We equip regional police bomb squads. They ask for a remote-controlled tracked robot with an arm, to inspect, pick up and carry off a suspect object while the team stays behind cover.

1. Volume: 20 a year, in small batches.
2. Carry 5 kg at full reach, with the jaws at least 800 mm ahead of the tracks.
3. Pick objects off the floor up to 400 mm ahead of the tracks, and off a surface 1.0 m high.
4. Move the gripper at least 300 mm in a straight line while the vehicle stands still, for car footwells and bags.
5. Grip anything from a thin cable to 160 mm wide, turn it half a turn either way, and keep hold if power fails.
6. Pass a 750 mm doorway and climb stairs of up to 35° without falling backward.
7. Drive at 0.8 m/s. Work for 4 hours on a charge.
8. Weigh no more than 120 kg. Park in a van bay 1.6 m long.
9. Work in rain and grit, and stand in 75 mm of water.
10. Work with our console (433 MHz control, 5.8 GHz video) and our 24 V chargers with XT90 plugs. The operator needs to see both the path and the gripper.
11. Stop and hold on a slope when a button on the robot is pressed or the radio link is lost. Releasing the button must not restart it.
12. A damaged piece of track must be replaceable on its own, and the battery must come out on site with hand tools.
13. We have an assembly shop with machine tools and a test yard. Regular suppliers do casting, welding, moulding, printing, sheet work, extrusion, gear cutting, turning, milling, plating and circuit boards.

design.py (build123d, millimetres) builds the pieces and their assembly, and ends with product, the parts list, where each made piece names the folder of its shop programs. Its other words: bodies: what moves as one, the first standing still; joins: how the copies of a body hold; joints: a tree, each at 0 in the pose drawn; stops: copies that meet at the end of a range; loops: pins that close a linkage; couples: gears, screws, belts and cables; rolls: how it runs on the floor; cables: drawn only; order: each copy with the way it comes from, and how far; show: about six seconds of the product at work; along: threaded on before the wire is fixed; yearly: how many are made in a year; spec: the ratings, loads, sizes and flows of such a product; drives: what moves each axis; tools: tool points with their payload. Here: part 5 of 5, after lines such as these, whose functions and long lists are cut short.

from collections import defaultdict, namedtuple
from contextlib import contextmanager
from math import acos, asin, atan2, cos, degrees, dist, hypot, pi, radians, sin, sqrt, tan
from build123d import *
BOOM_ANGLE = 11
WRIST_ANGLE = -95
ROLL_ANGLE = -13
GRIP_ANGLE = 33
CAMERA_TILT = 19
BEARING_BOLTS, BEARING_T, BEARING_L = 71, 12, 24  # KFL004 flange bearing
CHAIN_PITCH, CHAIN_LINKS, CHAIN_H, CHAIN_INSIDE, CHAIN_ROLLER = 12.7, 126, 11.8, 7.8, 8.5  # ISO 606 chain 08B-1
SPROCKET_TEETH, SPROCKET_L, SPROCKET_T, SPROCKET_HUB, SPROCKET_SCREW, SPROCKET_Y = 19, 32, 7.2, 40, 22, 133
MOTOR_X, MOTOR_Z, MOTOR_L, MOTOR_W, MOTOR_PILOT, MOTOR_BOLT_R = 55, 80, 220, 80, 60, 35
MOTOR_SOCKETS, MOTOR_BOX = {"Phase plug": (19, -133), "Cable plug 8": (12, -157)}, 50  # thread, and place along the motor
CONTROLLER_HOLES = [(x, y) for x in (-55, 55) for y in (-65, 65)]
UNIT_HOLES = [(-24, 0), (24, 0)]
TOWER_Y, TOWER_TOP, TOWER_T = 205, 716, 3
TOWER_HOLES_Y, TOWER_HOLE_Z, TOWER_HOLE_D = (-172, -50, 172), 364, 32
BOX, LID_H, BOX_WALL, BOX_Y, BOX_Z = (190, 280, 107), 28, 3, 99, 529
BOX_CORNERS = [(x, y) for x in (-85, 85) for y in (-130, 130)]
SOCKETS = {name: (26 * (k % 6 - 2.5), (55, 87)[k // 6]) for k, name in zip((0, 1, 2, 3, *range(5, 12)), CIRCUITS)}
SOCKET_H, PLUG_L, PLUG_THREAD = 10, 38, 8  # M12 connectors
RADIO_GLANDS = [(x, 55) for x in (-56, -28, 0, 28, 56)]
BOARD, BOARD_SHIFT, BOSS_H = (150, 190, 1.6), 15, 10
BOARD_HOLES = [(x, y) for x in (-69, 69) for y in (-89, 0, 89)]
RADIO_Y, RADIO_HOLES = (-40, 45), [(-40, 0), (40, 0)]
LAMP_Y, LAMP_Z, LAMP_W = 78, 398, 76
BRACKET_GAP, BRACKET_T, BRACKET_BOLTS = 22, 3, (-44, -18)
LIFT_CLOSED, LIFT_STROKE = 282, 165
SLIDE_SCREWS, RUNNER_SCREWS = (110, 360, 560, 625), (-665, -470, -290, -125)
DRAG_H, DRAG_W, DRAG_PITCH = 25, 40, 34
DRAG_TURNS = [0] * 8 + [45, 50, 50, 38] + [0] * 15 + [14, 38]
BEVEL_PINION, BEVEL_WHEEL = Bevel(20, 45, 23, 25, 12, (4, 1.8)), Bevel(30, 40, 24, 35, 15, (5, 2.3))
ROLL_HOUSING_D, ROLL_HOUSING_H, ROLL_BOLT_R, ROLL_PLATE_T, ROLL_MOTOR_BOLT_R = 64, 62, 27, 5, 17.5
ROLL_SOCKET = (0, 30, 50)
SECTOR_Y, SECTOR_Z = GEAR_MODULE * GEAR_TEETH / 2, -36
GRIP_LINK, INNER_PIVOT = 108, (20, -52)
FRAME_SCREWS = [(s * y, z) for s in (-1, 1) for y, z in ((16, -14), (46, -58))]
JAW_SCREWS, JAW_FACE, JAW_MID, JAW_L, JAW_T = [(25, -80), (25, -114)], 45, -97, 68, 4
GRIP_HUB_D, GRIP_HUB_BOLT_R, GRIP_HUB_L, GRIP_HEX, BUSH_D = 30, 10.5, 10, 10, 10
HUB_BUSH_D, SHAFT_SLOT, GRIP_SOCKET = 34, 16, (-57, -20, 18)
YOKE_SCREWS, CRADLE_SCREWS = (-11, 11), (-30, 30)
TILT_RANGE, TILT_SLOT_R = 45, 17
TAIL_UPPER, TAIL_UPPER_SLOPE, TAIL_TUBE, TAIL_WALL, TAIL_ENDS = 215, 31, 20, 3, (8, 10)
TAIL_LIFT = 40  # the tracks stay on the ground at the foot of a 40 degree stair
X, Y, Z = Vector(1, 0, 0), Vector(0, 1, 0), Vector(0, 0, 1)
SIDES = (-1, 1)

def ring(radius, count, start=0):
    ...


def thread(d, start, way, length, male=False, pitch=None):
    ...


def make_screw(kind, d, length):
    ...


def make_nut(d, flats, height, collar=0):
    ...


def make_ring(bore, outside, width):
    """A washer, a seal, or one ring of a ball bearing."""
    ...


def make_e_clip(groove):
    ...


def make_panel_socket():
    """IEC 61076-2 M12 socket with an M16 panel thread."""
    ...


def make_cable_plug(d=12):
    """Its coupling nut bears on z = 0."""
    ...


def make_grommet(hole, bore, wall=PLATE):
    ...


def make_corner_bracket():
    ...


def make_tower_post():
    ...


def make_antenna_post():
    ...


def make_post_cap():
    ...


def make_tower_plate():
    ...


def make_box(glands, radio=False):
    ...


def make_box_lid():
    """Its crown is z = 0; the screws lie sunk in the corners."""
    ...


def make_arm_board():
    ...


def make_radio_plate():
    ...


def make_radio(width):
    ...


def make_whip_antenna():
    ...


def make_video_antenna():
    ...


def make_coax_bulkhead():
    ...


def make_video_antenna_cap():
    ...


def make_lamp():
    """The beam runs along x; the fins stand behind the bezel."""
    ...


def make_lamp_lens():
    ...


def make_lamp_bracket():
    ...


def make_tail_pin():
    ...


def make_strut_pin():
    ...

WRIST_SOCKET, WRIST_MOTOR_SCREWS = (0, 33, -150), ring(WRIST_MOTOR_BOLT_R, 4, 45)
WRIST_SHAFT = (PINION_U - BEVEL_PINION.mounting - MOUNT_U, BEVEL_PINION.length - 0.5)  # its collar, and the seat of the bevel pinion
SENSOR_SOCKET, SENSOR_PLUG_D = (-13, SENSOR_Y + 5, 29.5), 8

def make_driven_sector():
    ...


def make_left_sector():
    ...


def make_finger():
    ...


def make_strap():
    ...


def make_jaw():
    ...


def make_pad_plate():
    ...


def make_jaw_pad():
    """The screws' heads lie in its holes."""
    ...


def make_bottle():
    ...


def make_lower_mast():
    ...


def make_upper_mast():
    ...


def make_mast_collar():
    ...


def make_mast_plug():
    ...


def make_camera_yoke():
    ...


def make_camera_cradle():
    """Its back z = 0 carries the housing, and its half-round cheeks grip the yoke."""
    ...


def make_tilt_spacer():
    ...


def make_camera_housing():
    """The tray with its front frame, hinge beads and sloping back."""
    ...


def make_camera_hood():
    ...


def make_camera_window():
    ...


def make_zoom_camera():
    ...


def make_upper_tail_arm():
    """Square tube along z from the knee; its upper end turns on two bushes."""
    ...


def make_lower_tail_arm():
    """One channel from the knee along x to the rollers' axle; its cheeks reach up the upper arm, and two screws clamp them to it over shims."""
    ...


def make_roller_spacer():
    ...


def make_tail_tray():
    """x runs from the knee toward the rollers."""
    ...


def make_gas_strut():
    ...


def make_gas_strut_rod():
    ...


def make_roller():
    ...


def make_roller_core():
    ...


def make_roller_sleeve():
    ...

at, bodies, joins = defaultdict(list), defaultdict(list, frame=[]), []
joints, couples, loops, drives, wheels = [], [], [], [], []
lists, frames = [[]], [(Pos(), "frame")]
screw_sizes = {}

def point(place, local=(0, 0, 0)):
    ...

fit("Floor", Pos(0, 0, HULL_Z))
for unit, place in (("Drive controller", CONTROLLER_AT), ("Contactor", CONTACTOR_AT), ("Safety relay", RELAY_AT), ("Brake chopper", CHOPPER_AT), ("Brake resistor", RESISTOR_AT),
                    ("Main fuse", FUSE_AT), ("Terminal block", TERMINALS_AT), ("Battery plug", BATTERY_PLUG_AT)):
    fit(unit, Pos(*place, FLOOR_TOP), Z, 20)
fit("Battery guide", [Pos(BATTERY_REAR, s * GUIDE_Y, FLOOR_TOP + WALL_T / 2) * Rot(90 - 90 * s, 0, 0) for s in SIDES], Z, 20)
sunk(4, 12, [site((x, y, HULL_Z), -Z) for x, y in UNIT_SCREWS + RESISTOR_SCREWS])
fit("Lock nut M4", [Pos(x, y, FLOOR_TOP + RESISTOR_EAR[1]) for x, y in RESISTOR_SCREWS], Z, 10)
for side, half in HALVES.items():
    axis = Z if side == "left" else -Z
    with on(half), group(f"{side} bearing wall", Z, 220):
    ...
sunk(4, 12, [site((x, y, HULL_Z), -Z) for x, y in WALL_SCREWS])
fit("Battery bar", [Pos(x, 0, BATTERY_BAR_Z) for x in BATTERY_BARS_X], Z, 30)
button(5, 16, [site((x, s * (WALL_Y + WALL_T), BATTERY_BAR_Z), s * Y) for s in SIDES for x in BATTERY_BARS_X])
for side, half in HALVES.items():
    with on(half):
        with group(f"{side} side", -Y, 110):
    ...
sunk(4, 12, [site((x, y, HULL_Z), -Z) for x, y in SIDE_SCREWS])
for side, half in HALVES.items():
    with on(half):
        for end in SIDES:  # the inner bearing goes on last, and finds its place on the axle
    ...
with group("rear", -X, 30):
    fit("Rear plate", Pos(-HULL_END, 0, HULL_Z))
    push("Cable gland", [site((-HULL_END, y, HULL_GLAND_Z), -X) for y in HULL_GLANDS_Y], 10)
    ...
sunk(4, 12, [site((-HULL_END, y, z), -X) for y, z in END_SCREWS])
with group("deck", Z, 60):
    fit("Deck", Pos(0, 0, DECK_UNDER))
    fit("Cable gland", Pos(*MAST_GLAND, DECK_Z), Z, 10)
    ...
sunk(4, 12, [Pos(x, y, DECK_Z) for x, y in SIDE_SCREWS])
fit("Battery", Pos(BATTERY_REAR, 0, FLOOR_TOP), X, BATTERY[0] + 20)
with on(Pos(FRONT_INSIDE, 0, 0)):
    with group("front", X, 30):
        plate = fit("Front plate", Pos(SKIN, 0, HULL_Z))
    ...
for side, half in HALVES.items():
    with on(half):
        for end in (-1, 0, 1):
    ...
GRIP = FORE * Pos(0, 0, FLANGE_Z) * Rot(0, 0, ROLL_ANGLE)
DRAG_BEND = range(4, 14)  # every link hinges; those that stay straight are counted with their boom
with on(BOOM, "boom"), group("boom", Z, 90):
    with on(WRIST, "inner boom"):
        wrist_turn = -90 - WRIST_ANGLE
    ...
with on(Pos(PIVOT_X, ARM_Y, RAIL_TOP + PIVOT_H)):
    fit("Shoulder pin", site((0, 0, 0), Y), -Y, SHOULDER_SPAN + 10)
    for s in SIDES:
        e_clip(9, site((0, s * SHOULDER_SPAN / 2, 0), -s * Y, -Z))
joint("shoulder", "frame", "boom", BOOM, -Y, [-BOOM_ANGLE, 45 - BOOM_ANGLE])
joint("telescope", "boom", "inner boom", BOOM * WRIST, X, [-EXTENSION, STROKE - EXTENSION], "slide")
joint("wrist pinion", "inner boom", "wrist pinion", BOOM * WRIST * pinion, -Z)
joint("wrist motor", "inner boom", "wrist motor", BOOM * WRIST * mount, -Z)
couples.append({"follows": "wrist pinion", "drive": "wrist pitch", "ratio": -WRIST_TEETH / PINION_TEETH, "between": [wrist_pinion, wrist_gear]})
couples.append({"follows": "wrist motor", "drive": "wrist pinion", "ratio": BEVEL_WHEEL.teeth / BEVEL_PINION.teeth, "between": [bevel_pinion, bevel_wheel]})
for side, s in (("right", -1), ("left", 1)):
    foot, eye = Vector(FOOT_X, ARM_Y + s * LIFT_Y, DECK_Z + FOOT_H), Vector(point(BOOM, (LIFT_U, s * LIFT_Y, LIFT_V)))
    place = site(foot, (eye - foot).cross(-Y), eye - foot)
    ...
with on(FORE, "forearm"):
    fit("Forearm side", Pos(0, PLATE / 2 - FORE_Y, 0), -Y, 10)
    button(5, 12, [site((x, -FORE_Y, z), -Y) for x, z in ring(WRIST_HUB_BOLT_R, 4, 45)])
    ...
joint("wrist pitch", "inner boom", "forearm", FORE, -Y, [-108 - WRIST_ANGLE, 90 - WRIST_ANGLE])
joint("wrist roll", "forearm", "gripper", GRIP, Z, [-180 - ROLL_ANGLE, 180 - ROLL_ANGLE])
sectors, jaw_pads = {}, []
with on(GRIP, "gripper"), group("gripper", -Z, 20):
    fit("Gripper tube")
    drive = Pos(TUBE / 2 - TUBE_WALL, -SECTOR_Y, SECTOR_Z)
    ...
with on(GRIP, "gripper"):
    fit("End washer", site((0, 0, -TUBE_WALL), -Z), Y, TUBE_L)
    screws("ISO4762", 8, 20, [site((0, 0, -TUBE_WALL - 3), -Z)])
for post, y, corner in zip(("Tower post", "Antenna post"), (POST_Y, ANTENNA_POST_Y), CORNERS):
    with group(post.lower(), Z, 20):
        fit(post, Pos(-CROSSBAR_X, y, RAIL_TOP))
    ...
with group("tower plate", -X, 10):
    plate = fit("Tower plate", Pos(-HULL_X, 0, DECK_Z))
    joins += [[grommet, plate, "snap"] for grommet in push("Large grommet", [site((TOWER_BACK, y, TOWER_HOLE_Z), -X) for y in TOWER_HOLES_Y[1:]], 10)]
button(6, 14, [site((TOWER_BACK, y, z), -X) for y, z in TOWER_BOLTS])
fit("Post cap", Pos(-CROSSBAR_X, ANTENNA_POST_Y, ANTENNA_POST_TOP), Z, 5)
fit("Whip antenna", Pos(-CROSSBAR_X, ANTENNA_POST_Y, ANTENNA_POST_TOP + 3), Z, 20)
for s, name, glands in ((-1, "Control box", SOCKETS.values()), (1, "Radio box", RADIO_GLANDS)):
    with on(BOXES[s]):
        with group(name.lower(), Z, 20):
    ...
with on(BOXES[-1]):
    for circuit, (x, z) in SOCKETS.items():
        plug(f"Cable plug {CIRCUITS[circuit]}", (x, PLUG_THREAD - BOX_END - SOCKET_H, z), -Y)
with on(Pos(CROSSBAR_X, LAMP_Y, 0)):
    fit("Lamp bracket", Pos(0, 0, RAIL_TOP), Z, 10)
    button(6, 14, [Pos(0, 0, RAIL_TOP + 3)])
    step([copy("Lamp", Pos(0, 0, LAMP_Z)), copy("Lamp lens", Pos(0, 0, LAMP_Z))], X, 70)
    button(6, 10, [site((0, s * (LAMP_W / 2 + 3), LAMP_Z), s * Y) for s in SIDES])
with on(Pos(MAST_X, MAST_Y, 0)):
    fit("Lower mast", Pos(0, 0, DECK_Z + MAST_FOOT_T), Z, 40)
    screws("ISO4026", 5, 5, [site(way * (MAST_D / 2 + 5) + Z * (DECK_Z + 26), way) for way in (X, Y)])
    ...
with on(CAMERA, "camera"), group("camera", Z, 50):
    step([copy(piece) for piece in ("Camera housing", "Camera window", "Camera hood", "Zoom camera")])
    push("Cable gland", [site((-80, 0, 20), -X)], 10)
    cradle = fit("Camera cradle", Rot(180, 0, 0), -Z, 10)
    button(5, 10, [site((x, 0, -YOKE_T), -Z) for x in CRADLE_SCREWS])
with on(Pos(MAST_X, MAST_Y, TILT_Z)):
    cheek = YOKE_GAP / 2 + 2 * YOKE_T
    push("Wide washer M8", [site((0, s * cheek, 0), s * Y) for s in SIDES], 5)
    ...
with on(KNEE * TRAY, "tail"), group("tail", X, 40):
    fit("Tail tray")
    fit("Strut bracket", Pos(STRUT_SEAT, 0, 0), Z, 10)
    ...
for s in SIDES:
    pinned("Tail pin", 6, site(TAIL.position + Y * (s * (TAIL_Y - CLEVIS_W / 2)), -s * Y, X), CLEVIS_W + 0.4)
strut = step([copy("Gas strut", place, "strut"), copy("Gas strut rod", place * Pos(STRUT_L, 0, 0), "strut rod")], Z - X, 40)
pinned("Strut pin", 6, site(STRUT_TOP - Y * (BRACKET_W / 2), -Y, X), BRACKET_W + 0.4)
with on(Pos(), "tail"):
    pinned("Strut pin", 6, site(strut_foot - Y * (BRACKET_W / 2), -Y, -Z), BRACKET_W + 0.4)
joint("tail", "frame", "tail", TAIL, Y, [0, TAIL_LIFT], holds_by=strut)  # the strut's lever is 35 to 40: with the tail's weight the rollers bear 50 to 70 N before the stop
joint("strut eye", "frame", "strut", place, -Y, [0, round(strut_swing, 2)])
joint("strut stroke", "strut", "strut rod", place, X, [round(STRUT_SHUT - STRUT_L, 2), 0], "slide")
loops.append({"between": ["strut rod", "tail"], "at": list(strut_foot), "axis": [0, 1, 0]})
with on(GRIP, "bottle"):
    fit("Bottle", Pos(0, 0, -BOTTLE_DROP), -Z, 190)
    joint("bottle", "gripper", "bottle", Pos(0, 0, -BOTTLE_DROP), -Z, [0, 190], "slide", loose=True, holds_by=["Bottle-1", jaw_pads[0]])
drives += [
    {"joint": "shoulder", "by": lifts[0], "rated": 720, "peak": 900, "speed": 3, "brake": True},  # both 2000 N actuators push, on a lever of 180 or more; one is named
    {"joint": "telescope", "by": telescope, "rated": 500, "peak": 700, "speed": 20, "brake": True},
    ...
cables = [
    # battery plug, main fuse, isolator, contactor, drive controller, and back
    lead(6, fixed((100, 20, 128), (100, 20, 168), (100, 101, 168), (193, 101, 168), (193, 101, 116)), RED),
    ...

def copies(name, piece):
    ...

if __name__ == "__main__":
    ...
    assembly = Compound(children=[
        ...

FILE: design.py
        *copies("Driven sector", make_driven_sector()),  # Driven sector
        *copies("Button screw M4x12", make_screw("ISO7380", 4, 12)),  # Button screw M4x12
        *copies("Strap", make_strap()),  # Strap
        *copies("Button screw M4x10", make_screw("ISO7380", 4, 10)),  # Button screw M4x10
        *copies("Jaw", make_jaw()),  # Jaw
        *copies("Pad plate", make_pad_plate()),  # Pad plate
        *copies("Jaw pad", make_jaw_pad()),  # Jaw pad
        *copies("Finger", make_finger()),  # Finger
        *copies("Thin nut M6", make_nut(6, 10, 3.2)),  # Thin nut M6
        *copies("Left sector", make_left_sector()),  # Left sector
        *copies("Tower post", make_tower_post()),  # Tower post
        *copies("Corner bracket", make_corner_bracket()),  # Corner bracket
        *copies("Antenna post", make_antenna_post()),  # Antenna post
        *copies("Tower plate", make_tower_plate()),  # Tower plate
        *copies("Large grommet", make_grommet(TOWER_HOLE_D, 27, TOWER_T)),  # Large grommet
        *copies("Post cap", make_post_cap()),  # Post cap
        *copies("Whip antenna", make_whip_antenna()),  # Whip antenna
        *copies("Control box", make_box(SOCKETS.values())),  # Control box
        *copies("Panel socket A", make_panel_socket()),  # Panel socket A
        *copies("Panel socket B", make_panel_socket()),  # Panel socket B
        *copies("Panel socket D", make_panel_socket()),  # Panel socket D
        *copies("Panel socket L", make_panel_socket()),  # Panel socket L
        *copies("Panel socket T", make_panel_socket()),  # Panel socket T
        *copies("Panel socket S", make_panel_socket()),  # Panel socket S
        *copies("Panel socket K", make_panel_socket()),  # Panel socket K
        *copies("Panel socket M", make_panel_socket()),  # Panel socket M
        *copies("Panel socket 8", make_panel_socket()),  # Panel socket 8
        *copies("Panel socket 12", make_panel_socket()),  # Panel socket 12
        *copies("Cable plug A", make_cable_plug()),  # Cable plug A
        *copies("Cable plug B", make_cable_plug()),  # Cable plug B
        *copies("Cable plug D", make_cable_plug()),  # Cable plug D
        *copies("Cable plug L", make_cable_plug()),  # Cable plug L
        *copies("Cable plug T", make_cable_plug()),  # Cable plug T
        *copies("Cable plug S", make_cable_plug()),  # Cable plug S
        *copies("Cable plug K", make_cable_plug()),  # Cable plug K
        *copies("Cable plug M", make_cable_plug()),  # Cable plug M
        *copies("Cable plug 8", make_cable_plug()),  # Cable plug 8
        *copies("Cable plug 12", make_cable_plug()),  # Cable plug 12
        *copies("Gland nut", make_nut(16, 19, 4)),  # Gland nut
        *copies("Arm board", make_arm_board()),  # Arm board
        *copies("Box lid", make_box_lid()),  # Box lid
        *copies("Cap screw M4x16 black", make_screw("ISO4762", 4, 16)),  # Cap screw M4x16 black
        *copies("Radio box", make_box(RADIO_GLANDS, radio=True)),  # Radio box
        *copies("Video antenna", make_video_antenna()),  # Video antenna
        *copies("Video antenna cap", make_video_antenna_cap()),  # Video antenna cap
        *copies("Coax bulkhead", make_coax_bulkhead()),  # Coax bulkhead
        *copies("Coax nut", make_nut(6, 9, 2.5)),  # Coax nut
        *copies("Radio plate", make_radio_plate()),  # Radio plate
        *copies("Control radio", make_radio(60)),  # Control radio
        *copies("Video transmitter", make_radio(50)),  # Video transmitter
        *copies("Lamp bracket", make_lamp_bracket()),  # Lamp bracket
        *copies("Lamp", make_lamp()),  # Lamp
        *copies("Lamp lens", make_lamp_lens()),  # Lamp lens
        *copies("Button screw M6x10", make_screw("ISO7380", 6, 10)),  # Button screw M6x10
        *copies("Lower mast", make_lower_mast()),  # Lower mast
        *copies("Mast collar", make_mast_collar()),  # Mast collar
        *copies("Upper mast", make_upper_mast()),  # Upper mast
        *copies("Mast plug", make_mast_plug()),  # Mast plug
        *copies("Camera yoke", make_camera_yoke()),  # Camera yoke
        *copies("Tilt spacer", make_tilt_spacer()),  # Tilt spacer
        *copies("Camera housing", make_camera_housing()),  # Camera housing
        *copies("Camera window", make_camera_window()),  # Camera window
        *copies("Camera hood", make_camera_hood()),  # Camera hood
        *copies("Zoom camera", make_zoom_camera()),  # Zoom camera
        *copies("Camera cradle", make_camera_cradle()),  # Camera cradle
        *copies("Wide washer M8", make_ring(8.4, 24, 2)),  # Wide washer M8
        *copies("Button screw M8x70", make_screw("ISO7380", 8, 70)),  # Button screw M8x70
        *copies("Lock nut M8", make_nut(8, 13, 6.8, 2.4)),  # Lock nut M8
        *copies("Lock nut M4", make_nut(4, 7, 3.2, 1.8)),  # Lock nut M4
        *copies("Tail tray", make_tail_tray()),  # Tail tray
        *copies("Lower tail arm", make_lower_tail_arm()),  # Lower tail arm
        *copies("Upper tail arm", make_upper_tail_arm()),  # Upper tail arm
        *copies("Roller", make_roller()),  # Roller
        *copies("Roller core", make_roller_core()),  # Roller core
        *copies("Roller sleeve", make_roller_sleeve()),  # Roller sleeve
        *copies("Roller spacer", make_roller_spacer()),  # Roller spacer
        *copies("Tail pin", make_tail_pin()),  # Tail pin
        *copies("E clip 6", make_e_clip(6)),  # E clip 6
        *copies("Gas strut", make_gas_strut()),  # Gas strut
        *copies("Gas strut rod", make_gas_strut_rod()),  # Gas strut rod
        *copies("Strut pin", make_strut_pin()),  # Strut pin
        *copies("Cap screw M10x40", make_screw("ISO4762", 10, 40)),  # Cap screw M10x40
        *copies("Button screw M6x40", make_screw("ISO7380", 6, 40)),  # Button screw M6x40
        *copies("Knee shim", make_ring(6.1, 12, (BRACKET_GAP - TAIL_TUBE) / 2)),  # Knee shim
        *copies("Button screw M5x20", make_screw("ISO7380", 5, 20)),  # Button screw M5x20
        *copies("Cap screw M8x110", make_screw("ISO4762", 8, 110)),  # Cap screw M8x110
        *copies("Bottle", make_bottle()),  # Bottle
    ])

ALUMINIUM, EXTRUDED, BENT = "aluminium 6061-T6", "aluminium 6063-T6", "aluminium 5052-H32"
STEEL, MILD, STAINLESS, BRONZE = "steel C45", "mild steel S235", "stainless steel 304", "phosphor bronze"
TEMPERED, RUBBER, FOAM, NYLON = "alloy steel 42CrMo4", "rubber NR", "foam", "PA6-GF30"
BLACK, GOLD, BARE, ZINC, YELLOW_ZINC = "black anodised", "#c9a250 anodised aluminium", "aluminium", "zinc steel", "#c9a250 zinc steel"
CODINGS = {
    "A": "A-coded, 5 poles, 4 A", "B": "B-coded, 5 poles, 4 A", "D": "D-coded, 4 poles, 4 A", "L": "L-coded, 4 poles, 16 A", "T": "T-coded, 4 poles, 12 A",
    "S": "S-coded, 4 poles, 12 A", "K": "K-coded, 5 poles, 12 A", "M": "M-coded, 6 poles, 8 A", "8": "A-coded, 8 poles, 2 A", "12": "A-coded, 12 poles, 1.5 A",
}
WHEEL = "wheel 4.10/3.50-4: tyre and tube with bent TR87 valve, on a split steel rim"
DRIVE_MOTOR = "brushless motor 24 V 600 W with planetary gear 45:1, 60 N m at 30 A, on tapered roller output bearings (3.5 kN radial), Hall sensors, spring-applied brake"
IDLER = "idler sprocket 08B-1 16 teeth on a sealed ball bearing, bore 16"
WRIST_MOTOR = "DC motor 24 V 25 W with planetary gear 300:1, 52 mm, 14 N m, 24 N m peak, keyed 12 mm shaft, spring-applied brake"
BEVEL_GEAR = "straight bevel gear module 2 for 1.5:1, carburised, {0.teeth} teeth, hub ground to {0.hub} e7, bore {0.bore} with keyway"
ROLL_MOTOR = "DC motor 24 V 15 W with planetary gear 600:1, 42 mm, keyed shaft, spring-applied brake, three-turn output potentiometer"
GRIP_MOTOR = "DC motor 24 V 15 W with self-locking worm gear and 56 mm planetary gear, 2000:1, 30 N m, hexagon shaft, output encoder"
LIFT_ACTUATOR = f"linear actuator 24 V 60 W, 2000 N, stroke {LIFT_STROKE}, {LIFT_CLOSED} closed, self-locking, limit switches, potentiometer"
GAS_STRUT = "gas spring 400 N, 18/8, stroke 27, damped, with an elastomer end stop and eyes"
socket_thread = lambda start, way, d=12: thread(d, start, way, PLUG_THREAD, False, 1)
PANEL_THREADS = [thread(16, (0, 0, 0), -Z, 10, True, 1.5), socket_thread((0, 0, SOCKET_H), -Z)]
UNIT_THREADS = [thread(4, (x, y, 0), Z, 10) for x, y in UNIT_HOLES]
BOX_THREADS = (
    [thread(5, (x, y, 0), Z, 14) for x, y in BOX_CORNERS]
    + [thread(4, (x, y, BOX[2]), -Z, 12) for x, y in BOX_CORNERS]
    + [thread(3, (x, y + BOARD_SHIFT, BOSS_H), -Z, 8) for x, y in BOARD_HOLES]
)


def reach_out(links):
    """The telescope runs out by two pitches for each link that the drag chain's bend moves on."""
    bend = {f"drag link {k}": DRAG_TURNS[k + links] - DRAG_TURNS[k] for k in DRAG_BEND if k not in (8, 9)}
    return {"telescope": 2 * DRAG_PITCH * links, **bend}


SET_DOWN = -2.95


def made(folder, material, finish, **more):
    return {"folder": folder, "material": material, "finish": finish, **more}


def bought(name, finish=None, material=None, grams=None, **more):
    return {"bought": name, **{key: value for key, value in (("finish", finish), ("material", material), ("grams", grams)) if value}, **more}


product = {
    "name": "Six-wheel tracked EOD robot with telescoping boom",
    "yearly": 20,
    "pieces": {
        "Floor": made("floor", ALUMINIUM, BLACK),
        "Drive controller": bought("dual brushless motor controller 24 V 2 x 40 A, CAN, two-channel safe torque off, brake outputs with a supply of their own", "aluminium", "aluminium", 700, threads=[thread(4, (x, y, 0), Z, 10) for x, y in CONTROLLER_HOLES]),
        "Contactor": bought("sealed DC contactor 24 V coil, 100 A, with an NO auxiliary and an NC mirror contact", "black plastic", "PA6", 190, threads=UNIT_THREADS),
        "Safety relay": bought("emergency stop relay 24 V, two channels, monitored reset, 3 NO 6 A, on a screw foot", "yellow plastic", "PA6", 190, threads=UNIT_THREADS),
        "Brake chopper": bought("brake chopper for a 24 V rail, set to 32 V, 25 A", "aluminium", "aluminium", 130, threads=UNIT_THREADS),

        "Brake resistor": bought("aluminium-housed brake resistor 1.5 ohm 200 W, 1 kW for 10 s", "aluminium", "aluminium", 430),
        "Main fuse": bought("MIDI fuse 60 A 32 V in its holder", "red plastic", "PA6", 50, threads=UNIT_THREADS),
        "Terminal block": bought("distribution block, 7 ways, 32 V 100 A, branch fuses 15 A and three of 3 A", "green plastic", "PA6", 110, threads=UNIT_THREADS),
        "Battery plug": bought("floating drawer connector 32 V 75 A, two power contacts and a charge contact", "black plastic", "PA6", 70, threads=[thread(4, (x, y, 0), Z, 10) for y, x in UNIT_HOLES]),
        "Battery guide": made("battery_guide", ALUMINIUM, BARE),
        "Bearing wall": made("bearing_wall", ALUMINIUM, BARE),
        "Drive motor": bought(DRIVE_MOTOR, "dark grey paint", "steel", 4500, threads=[thread(6, (x, y, 0), -Z, 12) for x, y in ring(MOTOR_BOLT_R, 4, 45)] + [socket_thread((0, -MOTOR_BOX, z), -Y, d) for d, z in MOTOR_SOCKETS.values()]),
        "Drive motor shaft": bought(DRIVE_MOTOR, "steel", "steel", 200),
        "Chain tensioner": made("chain_tensioner", STEEL, ZINC),
        "Slot nut": bought("T-slot nut DIN 508 M10x12", "blackened steel", "steel", 21, threads=[thread(10, (0, 0, 7), -Z, 14)]),
        "Idler sprocket": bought(IDLER, ZINC, "steel", 115),
        "Idler ring": bought(IDLER, "steel", "steel", 30),
        "Heavy washer M10": bought("heavy washer DIN 7349 M10, 25 x 4", ZINC, "steel", 12),
        "Tensioner cover": made("tensioner_cover", ALUMINIUM, BLACK),
        "Phase plug": bought("keyed round plug M19, 3 poles, 35 A, IP67", "black plastic", "PA6", 25, threads=[thread(19, (0, 0, 0), -Z, PLUG_THREAD - 0.5, True, 1)]),
        "Sprocket": bought("sprocket 08B-1 19 teeth, hub 40 x 32, bore 20 with keyway", "blackened steel", "steel", 410, threads=[thread(6, (0, SPROCKET_HUB / 2, SPROCKET_SCREW), -Y, 10)]),
        "Flange bearing": bought("flange bearing unit KFL004, bore 20", "zinc steel", "zinc", 130),
        "Flange bearing ring": bought("flange bearing unit KFL004, bore 20", "steel", "steel", 55, threads=[thread(5, (0, -14, BEARING_L - 4), Y, 4)]),
        "Drive axle": made("drive_axle", STEEL, ZINC),
        "Axle housing": made("axle_housing", ALUMINIUM, BARE),
        "Bearing cover": made("bearing_cover", ALUMINIUM, BARE),
        "Sprocket key": bought("parallel key DIN 6885 A 6x6x32", "steel", "steel", 9),
        "Hub key": bought("parallel key DIN 6885 A 6x6x45", "steel", "steel", 12),
        "Drive chain": bought(f"roller chain 08B-1, {CHAIN_LINKS} links, breaking load 18 kN, greased for life", "blackened steel", "steel", 1100),
        "Side plate": made("side_plate", ALUMINIUM, BLACK),
        "Lip seal": bought("radial lip seal DIN 3760 25x35x7 NBR", "black rubber", "rubber", 7),
        "Idler axle": made("idler_axle", STEEL, ZINC),
        "End washer": made("end_washer", STAINLESS, STAINLESS),
        "Front plate": made("front_plate", ALUMINIUM, BLACK),
        "Front gasket": made("front_gasket", RUBBER, "black rubber"),
        "Driving camera": bought("miniature camera 12 V 1 W, IP66", "black paint", "aluminium", 30, threads=[thread(3, (s * 9, 0, 0), Z, 8) for s in SIDES]),
        "Rear plate": made("rear_plate", ALUMINIUM, BLACK),
        "Cable gland": bought("GLAND M16", finish="black plastic"),
        "Charge socket": bought("panel socket XT90E, 24 V 45 A", "yellow plastic", "PA6", 15),
        "Tail bracket": made("tail_bracket", ALUMINIUM, BLACK),
        "Lock nut M6": bought("ISO7040 M6"),
        "Strut bracket": made("strut_bracket", MILD, YELLOW_ZINC),
        "Deck": made("deck", ALUMINIUM, BLACK),
        "Grommet": bought("slit rubber grommet, hole 16, bore 11", "black rubber", "rubber", 1),
        "Rail": made("rail", EXTRUDED, BLACK),
        "T nut M6": bought("T-nut with spring ball, which stays where it is set, slot 8, M6", ZINC, "steel", 11, threads=[thread(6, (0, 0, -1.3), -Z, 8.9)]),
        "Crossbar": made("crossbar", EXTRUDED, BLACK),
        "Shoulder bracket": made("shoulder_bracket", ALUMINIUM, BARE),
        "Actuator bracket": made("actuator_bracket", ALUMINIUM, BARE),
        "Stop button": bought("latching emergency stop button 22 mm, 2 NC, 24 V 5 A", "red plastic", "PA6", 60, threads=[thread(22, (0, 0, 0), -Z, 14, True, 1)]),
        "Reset button": bought("flush push button 22 mm, 1 NO, 24 V 5 A, IP65", "blue plastic", "PA6", 25, threads=[thread(22, (0, 0, 0), -Z, 14, True, 1)]),
        "Panel nut": bought("panel nut M22x1", "black plastic", "PA6", 2, threads=[thread(22, (0, 0, 0), Z, 5, False, 1)]),
        "Isolator": bought("battery isolator switch 22 mm, 24 V 100 A", "black plastic", "PA6", 90, threads=[thread(22, (0, 0, 0), -Z, 14, True, 1)]),
        "Mast foot": made("mast_foot", ALUMINIUM, BLACK),
        "Lock nut M5": bought("ISO7040 M5"),
        "Battery": bought("lithium battery pack 24 V 40 Ah with protection board, thermistor and drawer socket", "blue plastic", "ABS", 8500),
        "Battery bar": made("battery_bar", ALUMINIUM, BARE),
        "Battery pad": made("battery_pad", FOAM, "black rubber"),
        "Axle sleeve": made("axle_sleeve", STEEL, ZINC),
        "Drive hub": made("drive_hub", ALUMINIUM, GOLD),
        "Rim": bought(WHEEL, YELLOW_ZINC, "steel", 560),
        "Tyre": bought(WHEEL, "black rubber", "rubber", 1150),
        "Wheel bolt": bought("ISO4017 M8x16"),
        "Hub washer": made("hub_washer", STAINLESS, STAINLESS),
        "Idler hub": made("idler_hub", ALUMINIUM, GOLD),
        "Hub spacer": made("hub_spacer", STEEL, ZINC),
        "Bearing 6004 inner": bought("BEARING 6004"),
        "Bearing 6004 outer": bought("BEARING 6004"),
        "Track link": made("track_link", NYLON, "black plastic"),
        "Guide tab": made("guide_tab", BENT, BARE),
        "Tab screw": bought("TAPPING 4.2x16"),
        "Track pin": made("track_pin", STAINLESS, STAINLESS),
        "E clip 5": bought("DIN6799 5"),
        "Wrist motor": bought(WRIST_MOTOR, ZINC, "steel", 1480, threads=[thread(5, (x, y, 0), -Z, 10) for x, y in WRIST_MOTOR_SCREWS] + [socket_thread(WRIST_SOCKET, Z)]),
        "Wrist motor shaft": bought(WRIST_MOTOR, "steel", "steel", 45, threads=[thread(5, (0, 0, sum(WRIST_SHAFT)), -Z, 12)]),
        "Wrist motor mount": made("wrist_motor_mount", ALUMINIUM, BARE),
        "Mount bush": made("mount_bush", BRONZE, BRONZE),
        "Bevel pinion": bought(BEVEL_GEAR.format(BEVEL_PINION), "blackened steel", "steel", 100),
        "Bevel wheel": bought(BEVEL_GEAR.format(BEVEL_WHEEL), "blackened steel", "steel", 220),
        "Wrist pinion": made("wrist_pinion", TEMPERED, "blackened steel"),
        "Pinion key": bought("parallel key DIN 6885 A 5x5x20", "steel", "steel", 4),
        "Ring magnet": bought("ring magnet 54 x 44 x 6, magnetised across its diameter", "dark grey plastic", "steel", 25),
        "Wrist sensor": bought("touchless absolute angle sensor for a ring magnet, 360 degrees, 3.3 V, analogue output, M8 socket, IP67", "black plastic", "PA6", 12, threads=[socket_thread(SENSOR_SOCKET, -X, SENSOR_PLUG_D)]),
        "Sensor plug": bought("cable plug M8, 3 poles, IP67", "black plastic", "PA6", 6, threads=[thread(SENSOR_PLUG_D, (0, 0, 0), -Z, PLUG_THREAD - 0.5, True, 1)]),
        "Wrist cover": made("wrist_cover", ALUMINIUM, BLACK),
        "Inner side": made("inner_side", ALUMINIUM, BLACK),
        "Wrist gear": made("wrist_gear", TEMPERED, "blackened steel"),
        "Wrist bearing plate": made("wrist_bearing_plate", ALUMINIUM, BARE),
        "Bearing 6808 inner": bought("sealed ball bearing 6808-2RS, 40 x 52 x 7", "steel", "steel", 14),
        "Bearing 6808 outer": bought("sealed ball bearing 6808-2RS, 40 x 52 x 7", "steel", "steel", 20),
        "Dowel": bought("ISO2338 6x12", "blackened steel"),
        "Inner bar": made("inner_bar", ALUMINIUM, BLACK),
        "Slide runner": bought("heavy telescopic ball slide 45 x 13 x 600", ZINC, "steel", 300, threads=[thread(4, (u, 0, 0), Y, 4) for u in RUNNER_SCREWS]),
        "Slide": bought("heavy telescopic ball slide 45 x 13 x 600", ZINC, "steel", 520, threads=[thread(4, (u, 0, 0), Y, 4) for u in SLIDE_SCREWS]),
        "Telescope actuator": bought("linear actuator 24 V 40 W, 500 N, stroke 350, self-locking, limit switches, potentiometer", BARE, "aluminium", 1200),
        "Telescope actuator rod": bought("linear actuator 24 V 40 W, 500 N, stroke 350, self-locking, limit switches, potentiometer", STAINLESS, "stainless steel", 320),
        "Telescope front pin": made("telescope_front_pin", STEEL, ZINC),
        "E clip 8": bought("DIN6799 8"),
        "Telescope rear pin": made("telescope_rear_pin", STEEL, ZINC),
        "Inner bottom": made("inner_bottom", ALUMINIUM, BLACK),
        "Inner top": made("inner_top", ALUMINIUM, BLACK),
        "Boom side": made("boom_side", ALUMINIUM, BLACK),
        "Boom ear": made("boom_ear", ALUMINIUM, BLACK),
        "Shoulder bush": made("shoulder_bush", BRONZE, BRONZE),
        "Boom top bar": made("boom_top_bar", ALUMINIUM, BLACK),
        "Boom bottom bar": made("boom_bottom_bar", ALUMINIUM, BLACK),
        "Boom bottom": made("boom_bottom", ALUMINIUM, BLACK),
        "Boom top": made("boom_top", ALUMINIUM, BLACK),
        "Boom end": made("boom_end", ALUMINIUM, BLACK),
        "Lift pin": made("lift_pin", TEMPERED, ZINC),
        "Lift spacer": made("lift_spacer", ALUMINIUM, BARE),
        "Drag chain anchor": bought("cable drag chain 19 x 31 inside, pitch 34, 29 snap-open links, with end brackets", "#2c2c2c plastic", "PA6", 9),
        "Drag chain shoe": bought("cable drag chain 19 x 31 inside, pitch 34, 29 snap-open links, with end brackets", "#2c2c2c plastic", "PA6", 9),
        "Drag chain outer link": bought("cable drag chain 19 x 31 inside, pitch 34, 29 snap-open links, with end brackets", "#2c2c2c plastic", "PA6", 9),
        "Drag chain inner link": bought("cable drag chain 19 x 31 inside, pitch 34, 29 snap-open links, with end brackets", "#2c2c2c plastic", "PA6", 9),
        "Shoulder pin": made("shoulder_pin", STEEL, ZINC),
        "E clip 9": bought("DIN6799 9"),
        "Lift actuator": bought(LIFT_ACTUATOR, BARE, "aluminium", 1050),
        "Lift actuator rod": bought(LIFT_ACTUATOR, STAINLESS, "stainless steel", 220),
        "Actuator pin": made("actuator_pin", STEEL, ZINC),
        "Wide washer M5": bought("wide washer ISO 7093 M5", STAINLESS, "stainless steel", 1.5),
        "Roll housing": made("roll_housing", ALUMINIUM, BARE),
        "Bearing spacer": made("bearing_spacer", STEEL, ZINC),
        "Forearm end": made("forearm_end", ALUMINIUM, BARE),
        "Forearm bar": made("forearm_bar", ALUMINIUM, BLACK),
        "Roll shaft": made("roll_shaft", STEEL, ZINC),
        "Shim ring": bought("shim ring DIN 988 20x26x1", "steel", "steel", 2),
        "Bearing nut": bought("self-locking slotted nut GUK M20x1.5", ZINC, "steel", 26, threads=[thread(20, (0, 0, 0), Z, 7.4, False, 1.5)]),
        "Roll motor plate": made("roll_motor_plate", ALUMINIUM, BARE),
        "Roll motor": bought(ROLL_MOTOR, ZINC, "steel", 680, threads=[thread(3, (x, y, 0), Z, 8) for x, y in ring(ROLL_MOTOR_BOLT_R, 4)] + [socket_thread(ROLL_SOCKET, Z)]),
        "Roll motor shaft": bought(ROLL_MOTOR, "steel", "steel", 15),
        "Forearm face": made("forearm_face", ALUMINIUM, BLACK),
        "Forearm side": made("forearm_side", ALUMINIUM, BLACK),
        "Gripper tube": made("gripper_tube", ALUMINIUM, BARE),
        "Grip motor": bought(GRIP_MOTOR, "grey paint", "aluminium", 850, threads=[thread(4, (0, y + SECTOR_Y, z - SECTOR_Z), -X, 10) for y, z in FRAME_SCREWS if y < 0] + [socket_thread(GRIP_SOCKET, -Y)]),
        "Grip motor shaft": bought(GRIP_MOTOR, "steel", "steel", 25, threads=[thread(4, (0, 0, GRIP_HUB_L + 1), -Z, 10)]),
        "Driven frame plate": made("driven_frame_plate", ALUMINIUM, BARE),
        "Frame plate": made("frame_plate", ALUMINIUM, BARE),
        "Grip hub": made("grip_hub", STEEL, ZINC),
        "Hub bush": made("hub_bush", BRONZE, BRONZE),
        "Shim": bought("shim ring DIN 988 4x8x0.5", "steel", "stainless steel", 0.15),
        "Right sector": made("right_sector", TEMPERED, ZINC),
        "Pivot bush": made("pivot_bush", BRONZE, BRONZE),
        "Parallel link": made("parallel_link", ALUMINIUM, BARE),
        "Shoulder screw": bought("shoulder screw ISO 7379, 8 x 6, M6", STAINLESS, "stainless steel", 10, threads=[thread(6, (0, 0, 0), -Z, 11, True)]),
        "Driven sector": made("driven_sector", TEMPERED, ZINC),
        "Strap": made("strap", BENT, BARE),
        "Jaw": made("jaw", BENT, BARE),
        "Pad plate": made("pad_plate", BENT, BARE),
        "Jaw pad": made("jaw_pad", RUBBER, "black rubber"),
        "Finger": made("finger", ALUMINIUM, BARE),
        "Thin nut M6": bought("ISO4035 M6"),
        "Left sector": made("left_sector", TEMPERED, ZINC),
        "Tower post": made("tower_post", EXTRUDED, BLACK),
        "Corner bracket": bought("die-cast corner bracket 40 x 40", BARE, "aluminium", 45),
        "Antenna post": made("antenna_post", EXTRUDED, BLACK),
        "Tower plate": made("tower_plate", ALUMINIUM, BLACK),
        "Large grommet": bought("rubber grommet, hole 32, bore 27", "black rubber", "rubber", 3),
        "Post cap": made("post_cap", ALUMINIUM, BLACK),
        "Whip antenna": bought("whip antenna 433 MHz with M8 stud", "black plastic", "steel", 45, threads=[thread(8, (0, 0, 0), -Z, 15, True)]),
        "Control box": bought("sealed ABS enclosure 280 x 190 x 135, IP65, drilled for eleven sockets", "black plastic", "ABS", 500, threads=BOX_THREADS),
        **{f"Panel socket {code}": bought(f"panel socket M12 {kind}, IP67, with leads", "black plastic", "PA6", 10, threads=PANEL_THREADS) for code, kind in CODINGS.items()},
        **{f"Cable plug {code}": bought(f"cable plug M12 {kind}, IP67", "black plastic", "PA6", 12, threads=[thread(12, (0, 0, 0), -Z, PLUG_THREAD - 0.5, True, 1)]) for code, kind in CODINGS.items()},
        "Gland nut": bought("lock nut M16x1.5, 19 across flats", "black plastic", "PA6", 1.3, threads=[thread(16, (0, 0, 0), Z, 4, False, 1.5)]),
        "Arm board": made("arm_board", "FR4", "green plastic"),
        "Box lid": bought("lid with gasket for the 280 x 190 enclosure", "black plastic", "ABS", 240),
        "Radio box": bought("sealed ABS enclosure 280 x 190 x 135, IP65, drilled for five glands, two antennas and two buttons", "black plastic", "ABS", 500, threads=BOX_THREADS),
        "Video antenna": bought("mushroom antenna 5.8 GHz", "red plastic", "brass", 12, threads=[thread(6, (0, 0, 0), -Z, 8, True, 0.75)]),
        "Video antenna cap": bought("mushroom antenna 5.8 GHz", "light grey plastic", "ABS", 6),
        "Coax bulkhead": bought("coaxial bulkhead adaptor with seal, M6x0.75", "brass", "brass", 5, threads=[thread(6, (0, 0, 0), -Z, 8, True, 0.75)]),
        "Coax nut": bought("panel nut M6x0.75", "brass", "brass", 0.9, threads=[thread(6, (0, 0, 0), Z, 2.5, False, 0.75)]),
        "Radio plate": made("radio_plate", ALUMINIUM, BARE),
        "Control radio": bought("radio modem 433 MHz, 24 V 3 W", "aluminium", "aluminium", 140, threads=[thread(3, (x, y, 0), Z, 8) for x, y in RADIO_HOLES]),
        "Video transmitter": bought("two-channel video transmitter 5.8 GHz, 24 V 6 W, with 12 V camera outputs", "red paint", "aluminium", 120, threads=[thread(3, (x, y, 0), Z, 8) for x, y in RADIO_HOLES]),
        "Lamp bracket": made("lamp_bracket", BENT, BLACK),
        "Lamp": bought("LED work lamp 24 V 16 W, IP67", "black paint", "aluminium", 330, threads=[thread(6, (0, s * LAMP_W / 2, 0), -s * Y, 10) for s in SIDES]),
        "Lamp lens": bought("LED work lamp 24 V 16 W, IP67", "white plastic", "PC", 30),
        "Lower mast": made("lower_mast", ALUMINIUM, BLACK),
        "Mast collar": made("mast_collar", ALUMINIUM, BLACK),
        "Upper mast": made("upper_mast", ALUMINIUM, BLACK),
        "Mast plug": made("mast_plug", ALUMINIUM, BLACK),
        "Camera yoke": made("camera_yoke", BENT, BLACK),
        "Tilt spacer": made("tilt_spacer", ALUMINIUM, BARE),
        "Camera housing": bought("outdoor zoom camera 12 V 5 W in a hooded housing, IP66", "#e9e7dd paint", "aluminium", 380, threads=[thread(5, (x, 0, 0), Z, 9) for x in CRADLE_SCREWS] + [thread(16, (-80, 0, 20), X, 12, False, 1.5)]),
        "Camera window": bought("outdoor zoom camera 12 V 5 W in a hooded housing, IP66", "clear", "glass", 30),
        "Camera hood": bought("outdoor zoom camera 12 V 5 W in a hooded housing, IP66", "white paint", "aluminium", 280),
        "Zoom camera": bought("outdoor zoom camera 12 V 5 W in a hooded housing, IP66", "black plastic", "aluminium", 260),
        "Camera cradle": made("camera_cradle", BENT, BLACK),
        "Wide washer M8": bought("wide washer ISO 7093 M8", "blackened steel", "stainless steel", 6),
        "Lock nut M8": bought("ISO7040 M8"),
        "Lock nut M4": bought("ISO10511 M4"),
        "Tail tray": made("tail_tray", ALUMINIUM, BLACK),
        "Lower tail arm": made("lower_tail_arm", BENT, BLACK),
        "Upper tail arm": made("upper_tail_arm", EXTRUDED, BLACK),
        "Roller": bought("polyurethane skate wheel 54 x 32 with two 608 bearings and spacer", "#d0261e plastic", "TPU", 45),
        "Roller core": bought("polyurethane skate wheel 54 x 32 with two 608 bearings and spacer", "white plastic", "PA6", 30),
        "Roller sleeve": bought("polyurethane skate wheel 54 x 32 with two 608 bearings and spacer", "steel", "steel", 14),
        "Roller spacer": made("roller_spacer", ALUMINIUM, BARE),
        "Knee shim": bought("shim ring DIN 988 6x12x1", "steel", "stainless steel", 0.7),
        "Tail pin": made("tail_pin", STEEL, ZINC),
        "E clip 6": bought("DIN6799 6"),
        "Gas strut": bought(GAS_STRUT, "black paint", "steel", 130),
        "Gas strut rod": bought(GAS_STRUT, "chrome", "steel", 70),
        "Strut pin": made("strut_pin", STEEL, ZINC),
        "Bottle": bought("brown glass reagent bottle 500 ml", "#3b1a0b plastic", "glass", 320, prop=True),
        **{name: bought(f"{kind} M{d}x{length}", "blackened steel" if black else STAINLESS) for name, (kind, d, length, black) in screw_sizes.items()},
    },
    "bodies": dict(bodies),
    "joins": joins,
    "joints": joints,
    "couples": couples,
    "loops": loops,
    "stops": [{"joint": "tail", "at": lift, "between": strut} for lift in (0, TAIL_LIFT)]
    + [{"joint": "camera tilt", "at": CAMERA_TILT + s * TILT_RANGE, "between": [cradle, tilt_lock]} for s in SIDES],
    "drives": drives,
    "rolls": {"along": [1, 0, 0], "wheels": wheels, "driven_by": "right front wheel"},
    "tools": [{"on": jaw_pads[0], "at": point(GRIP, (0, 0, SECTOR_Z - GRIP_LINK * cos(radians(GRIP_ANGLE)) + JAW_MID)), "payload_kg": 5}],
    "cables": cables,
    "order": lists[0],
    "show": [
        {"move": {"shoulder": 12, "wrist pitch": -12}, "seconds": 0.8},
        {"move": {"right drive": 180, "left drive": 180, **reach_out(1)}, "seconds": 1.2},
        {"move": {"shoulder": 24, "wrist pitch": 35, **reach_out(2)}, "seconds": 1},
        {"move": {"wrist roll": 60}, "seconds": 0.7},
        {"move": {"shoulder": SET_DOWN, "wrist pitch": -90 - WRIST_ANGLE - BOOM_ANGLE - SET_DOWN, "wrist roll": -ROLL_ANGLE}, "seconds": 1.4},
        {"move": {"grip": 36}, "seconds": 0.9},
    ],
    "spec": {"grams": 95600, "volts": 24, "run_hours": 4},
}
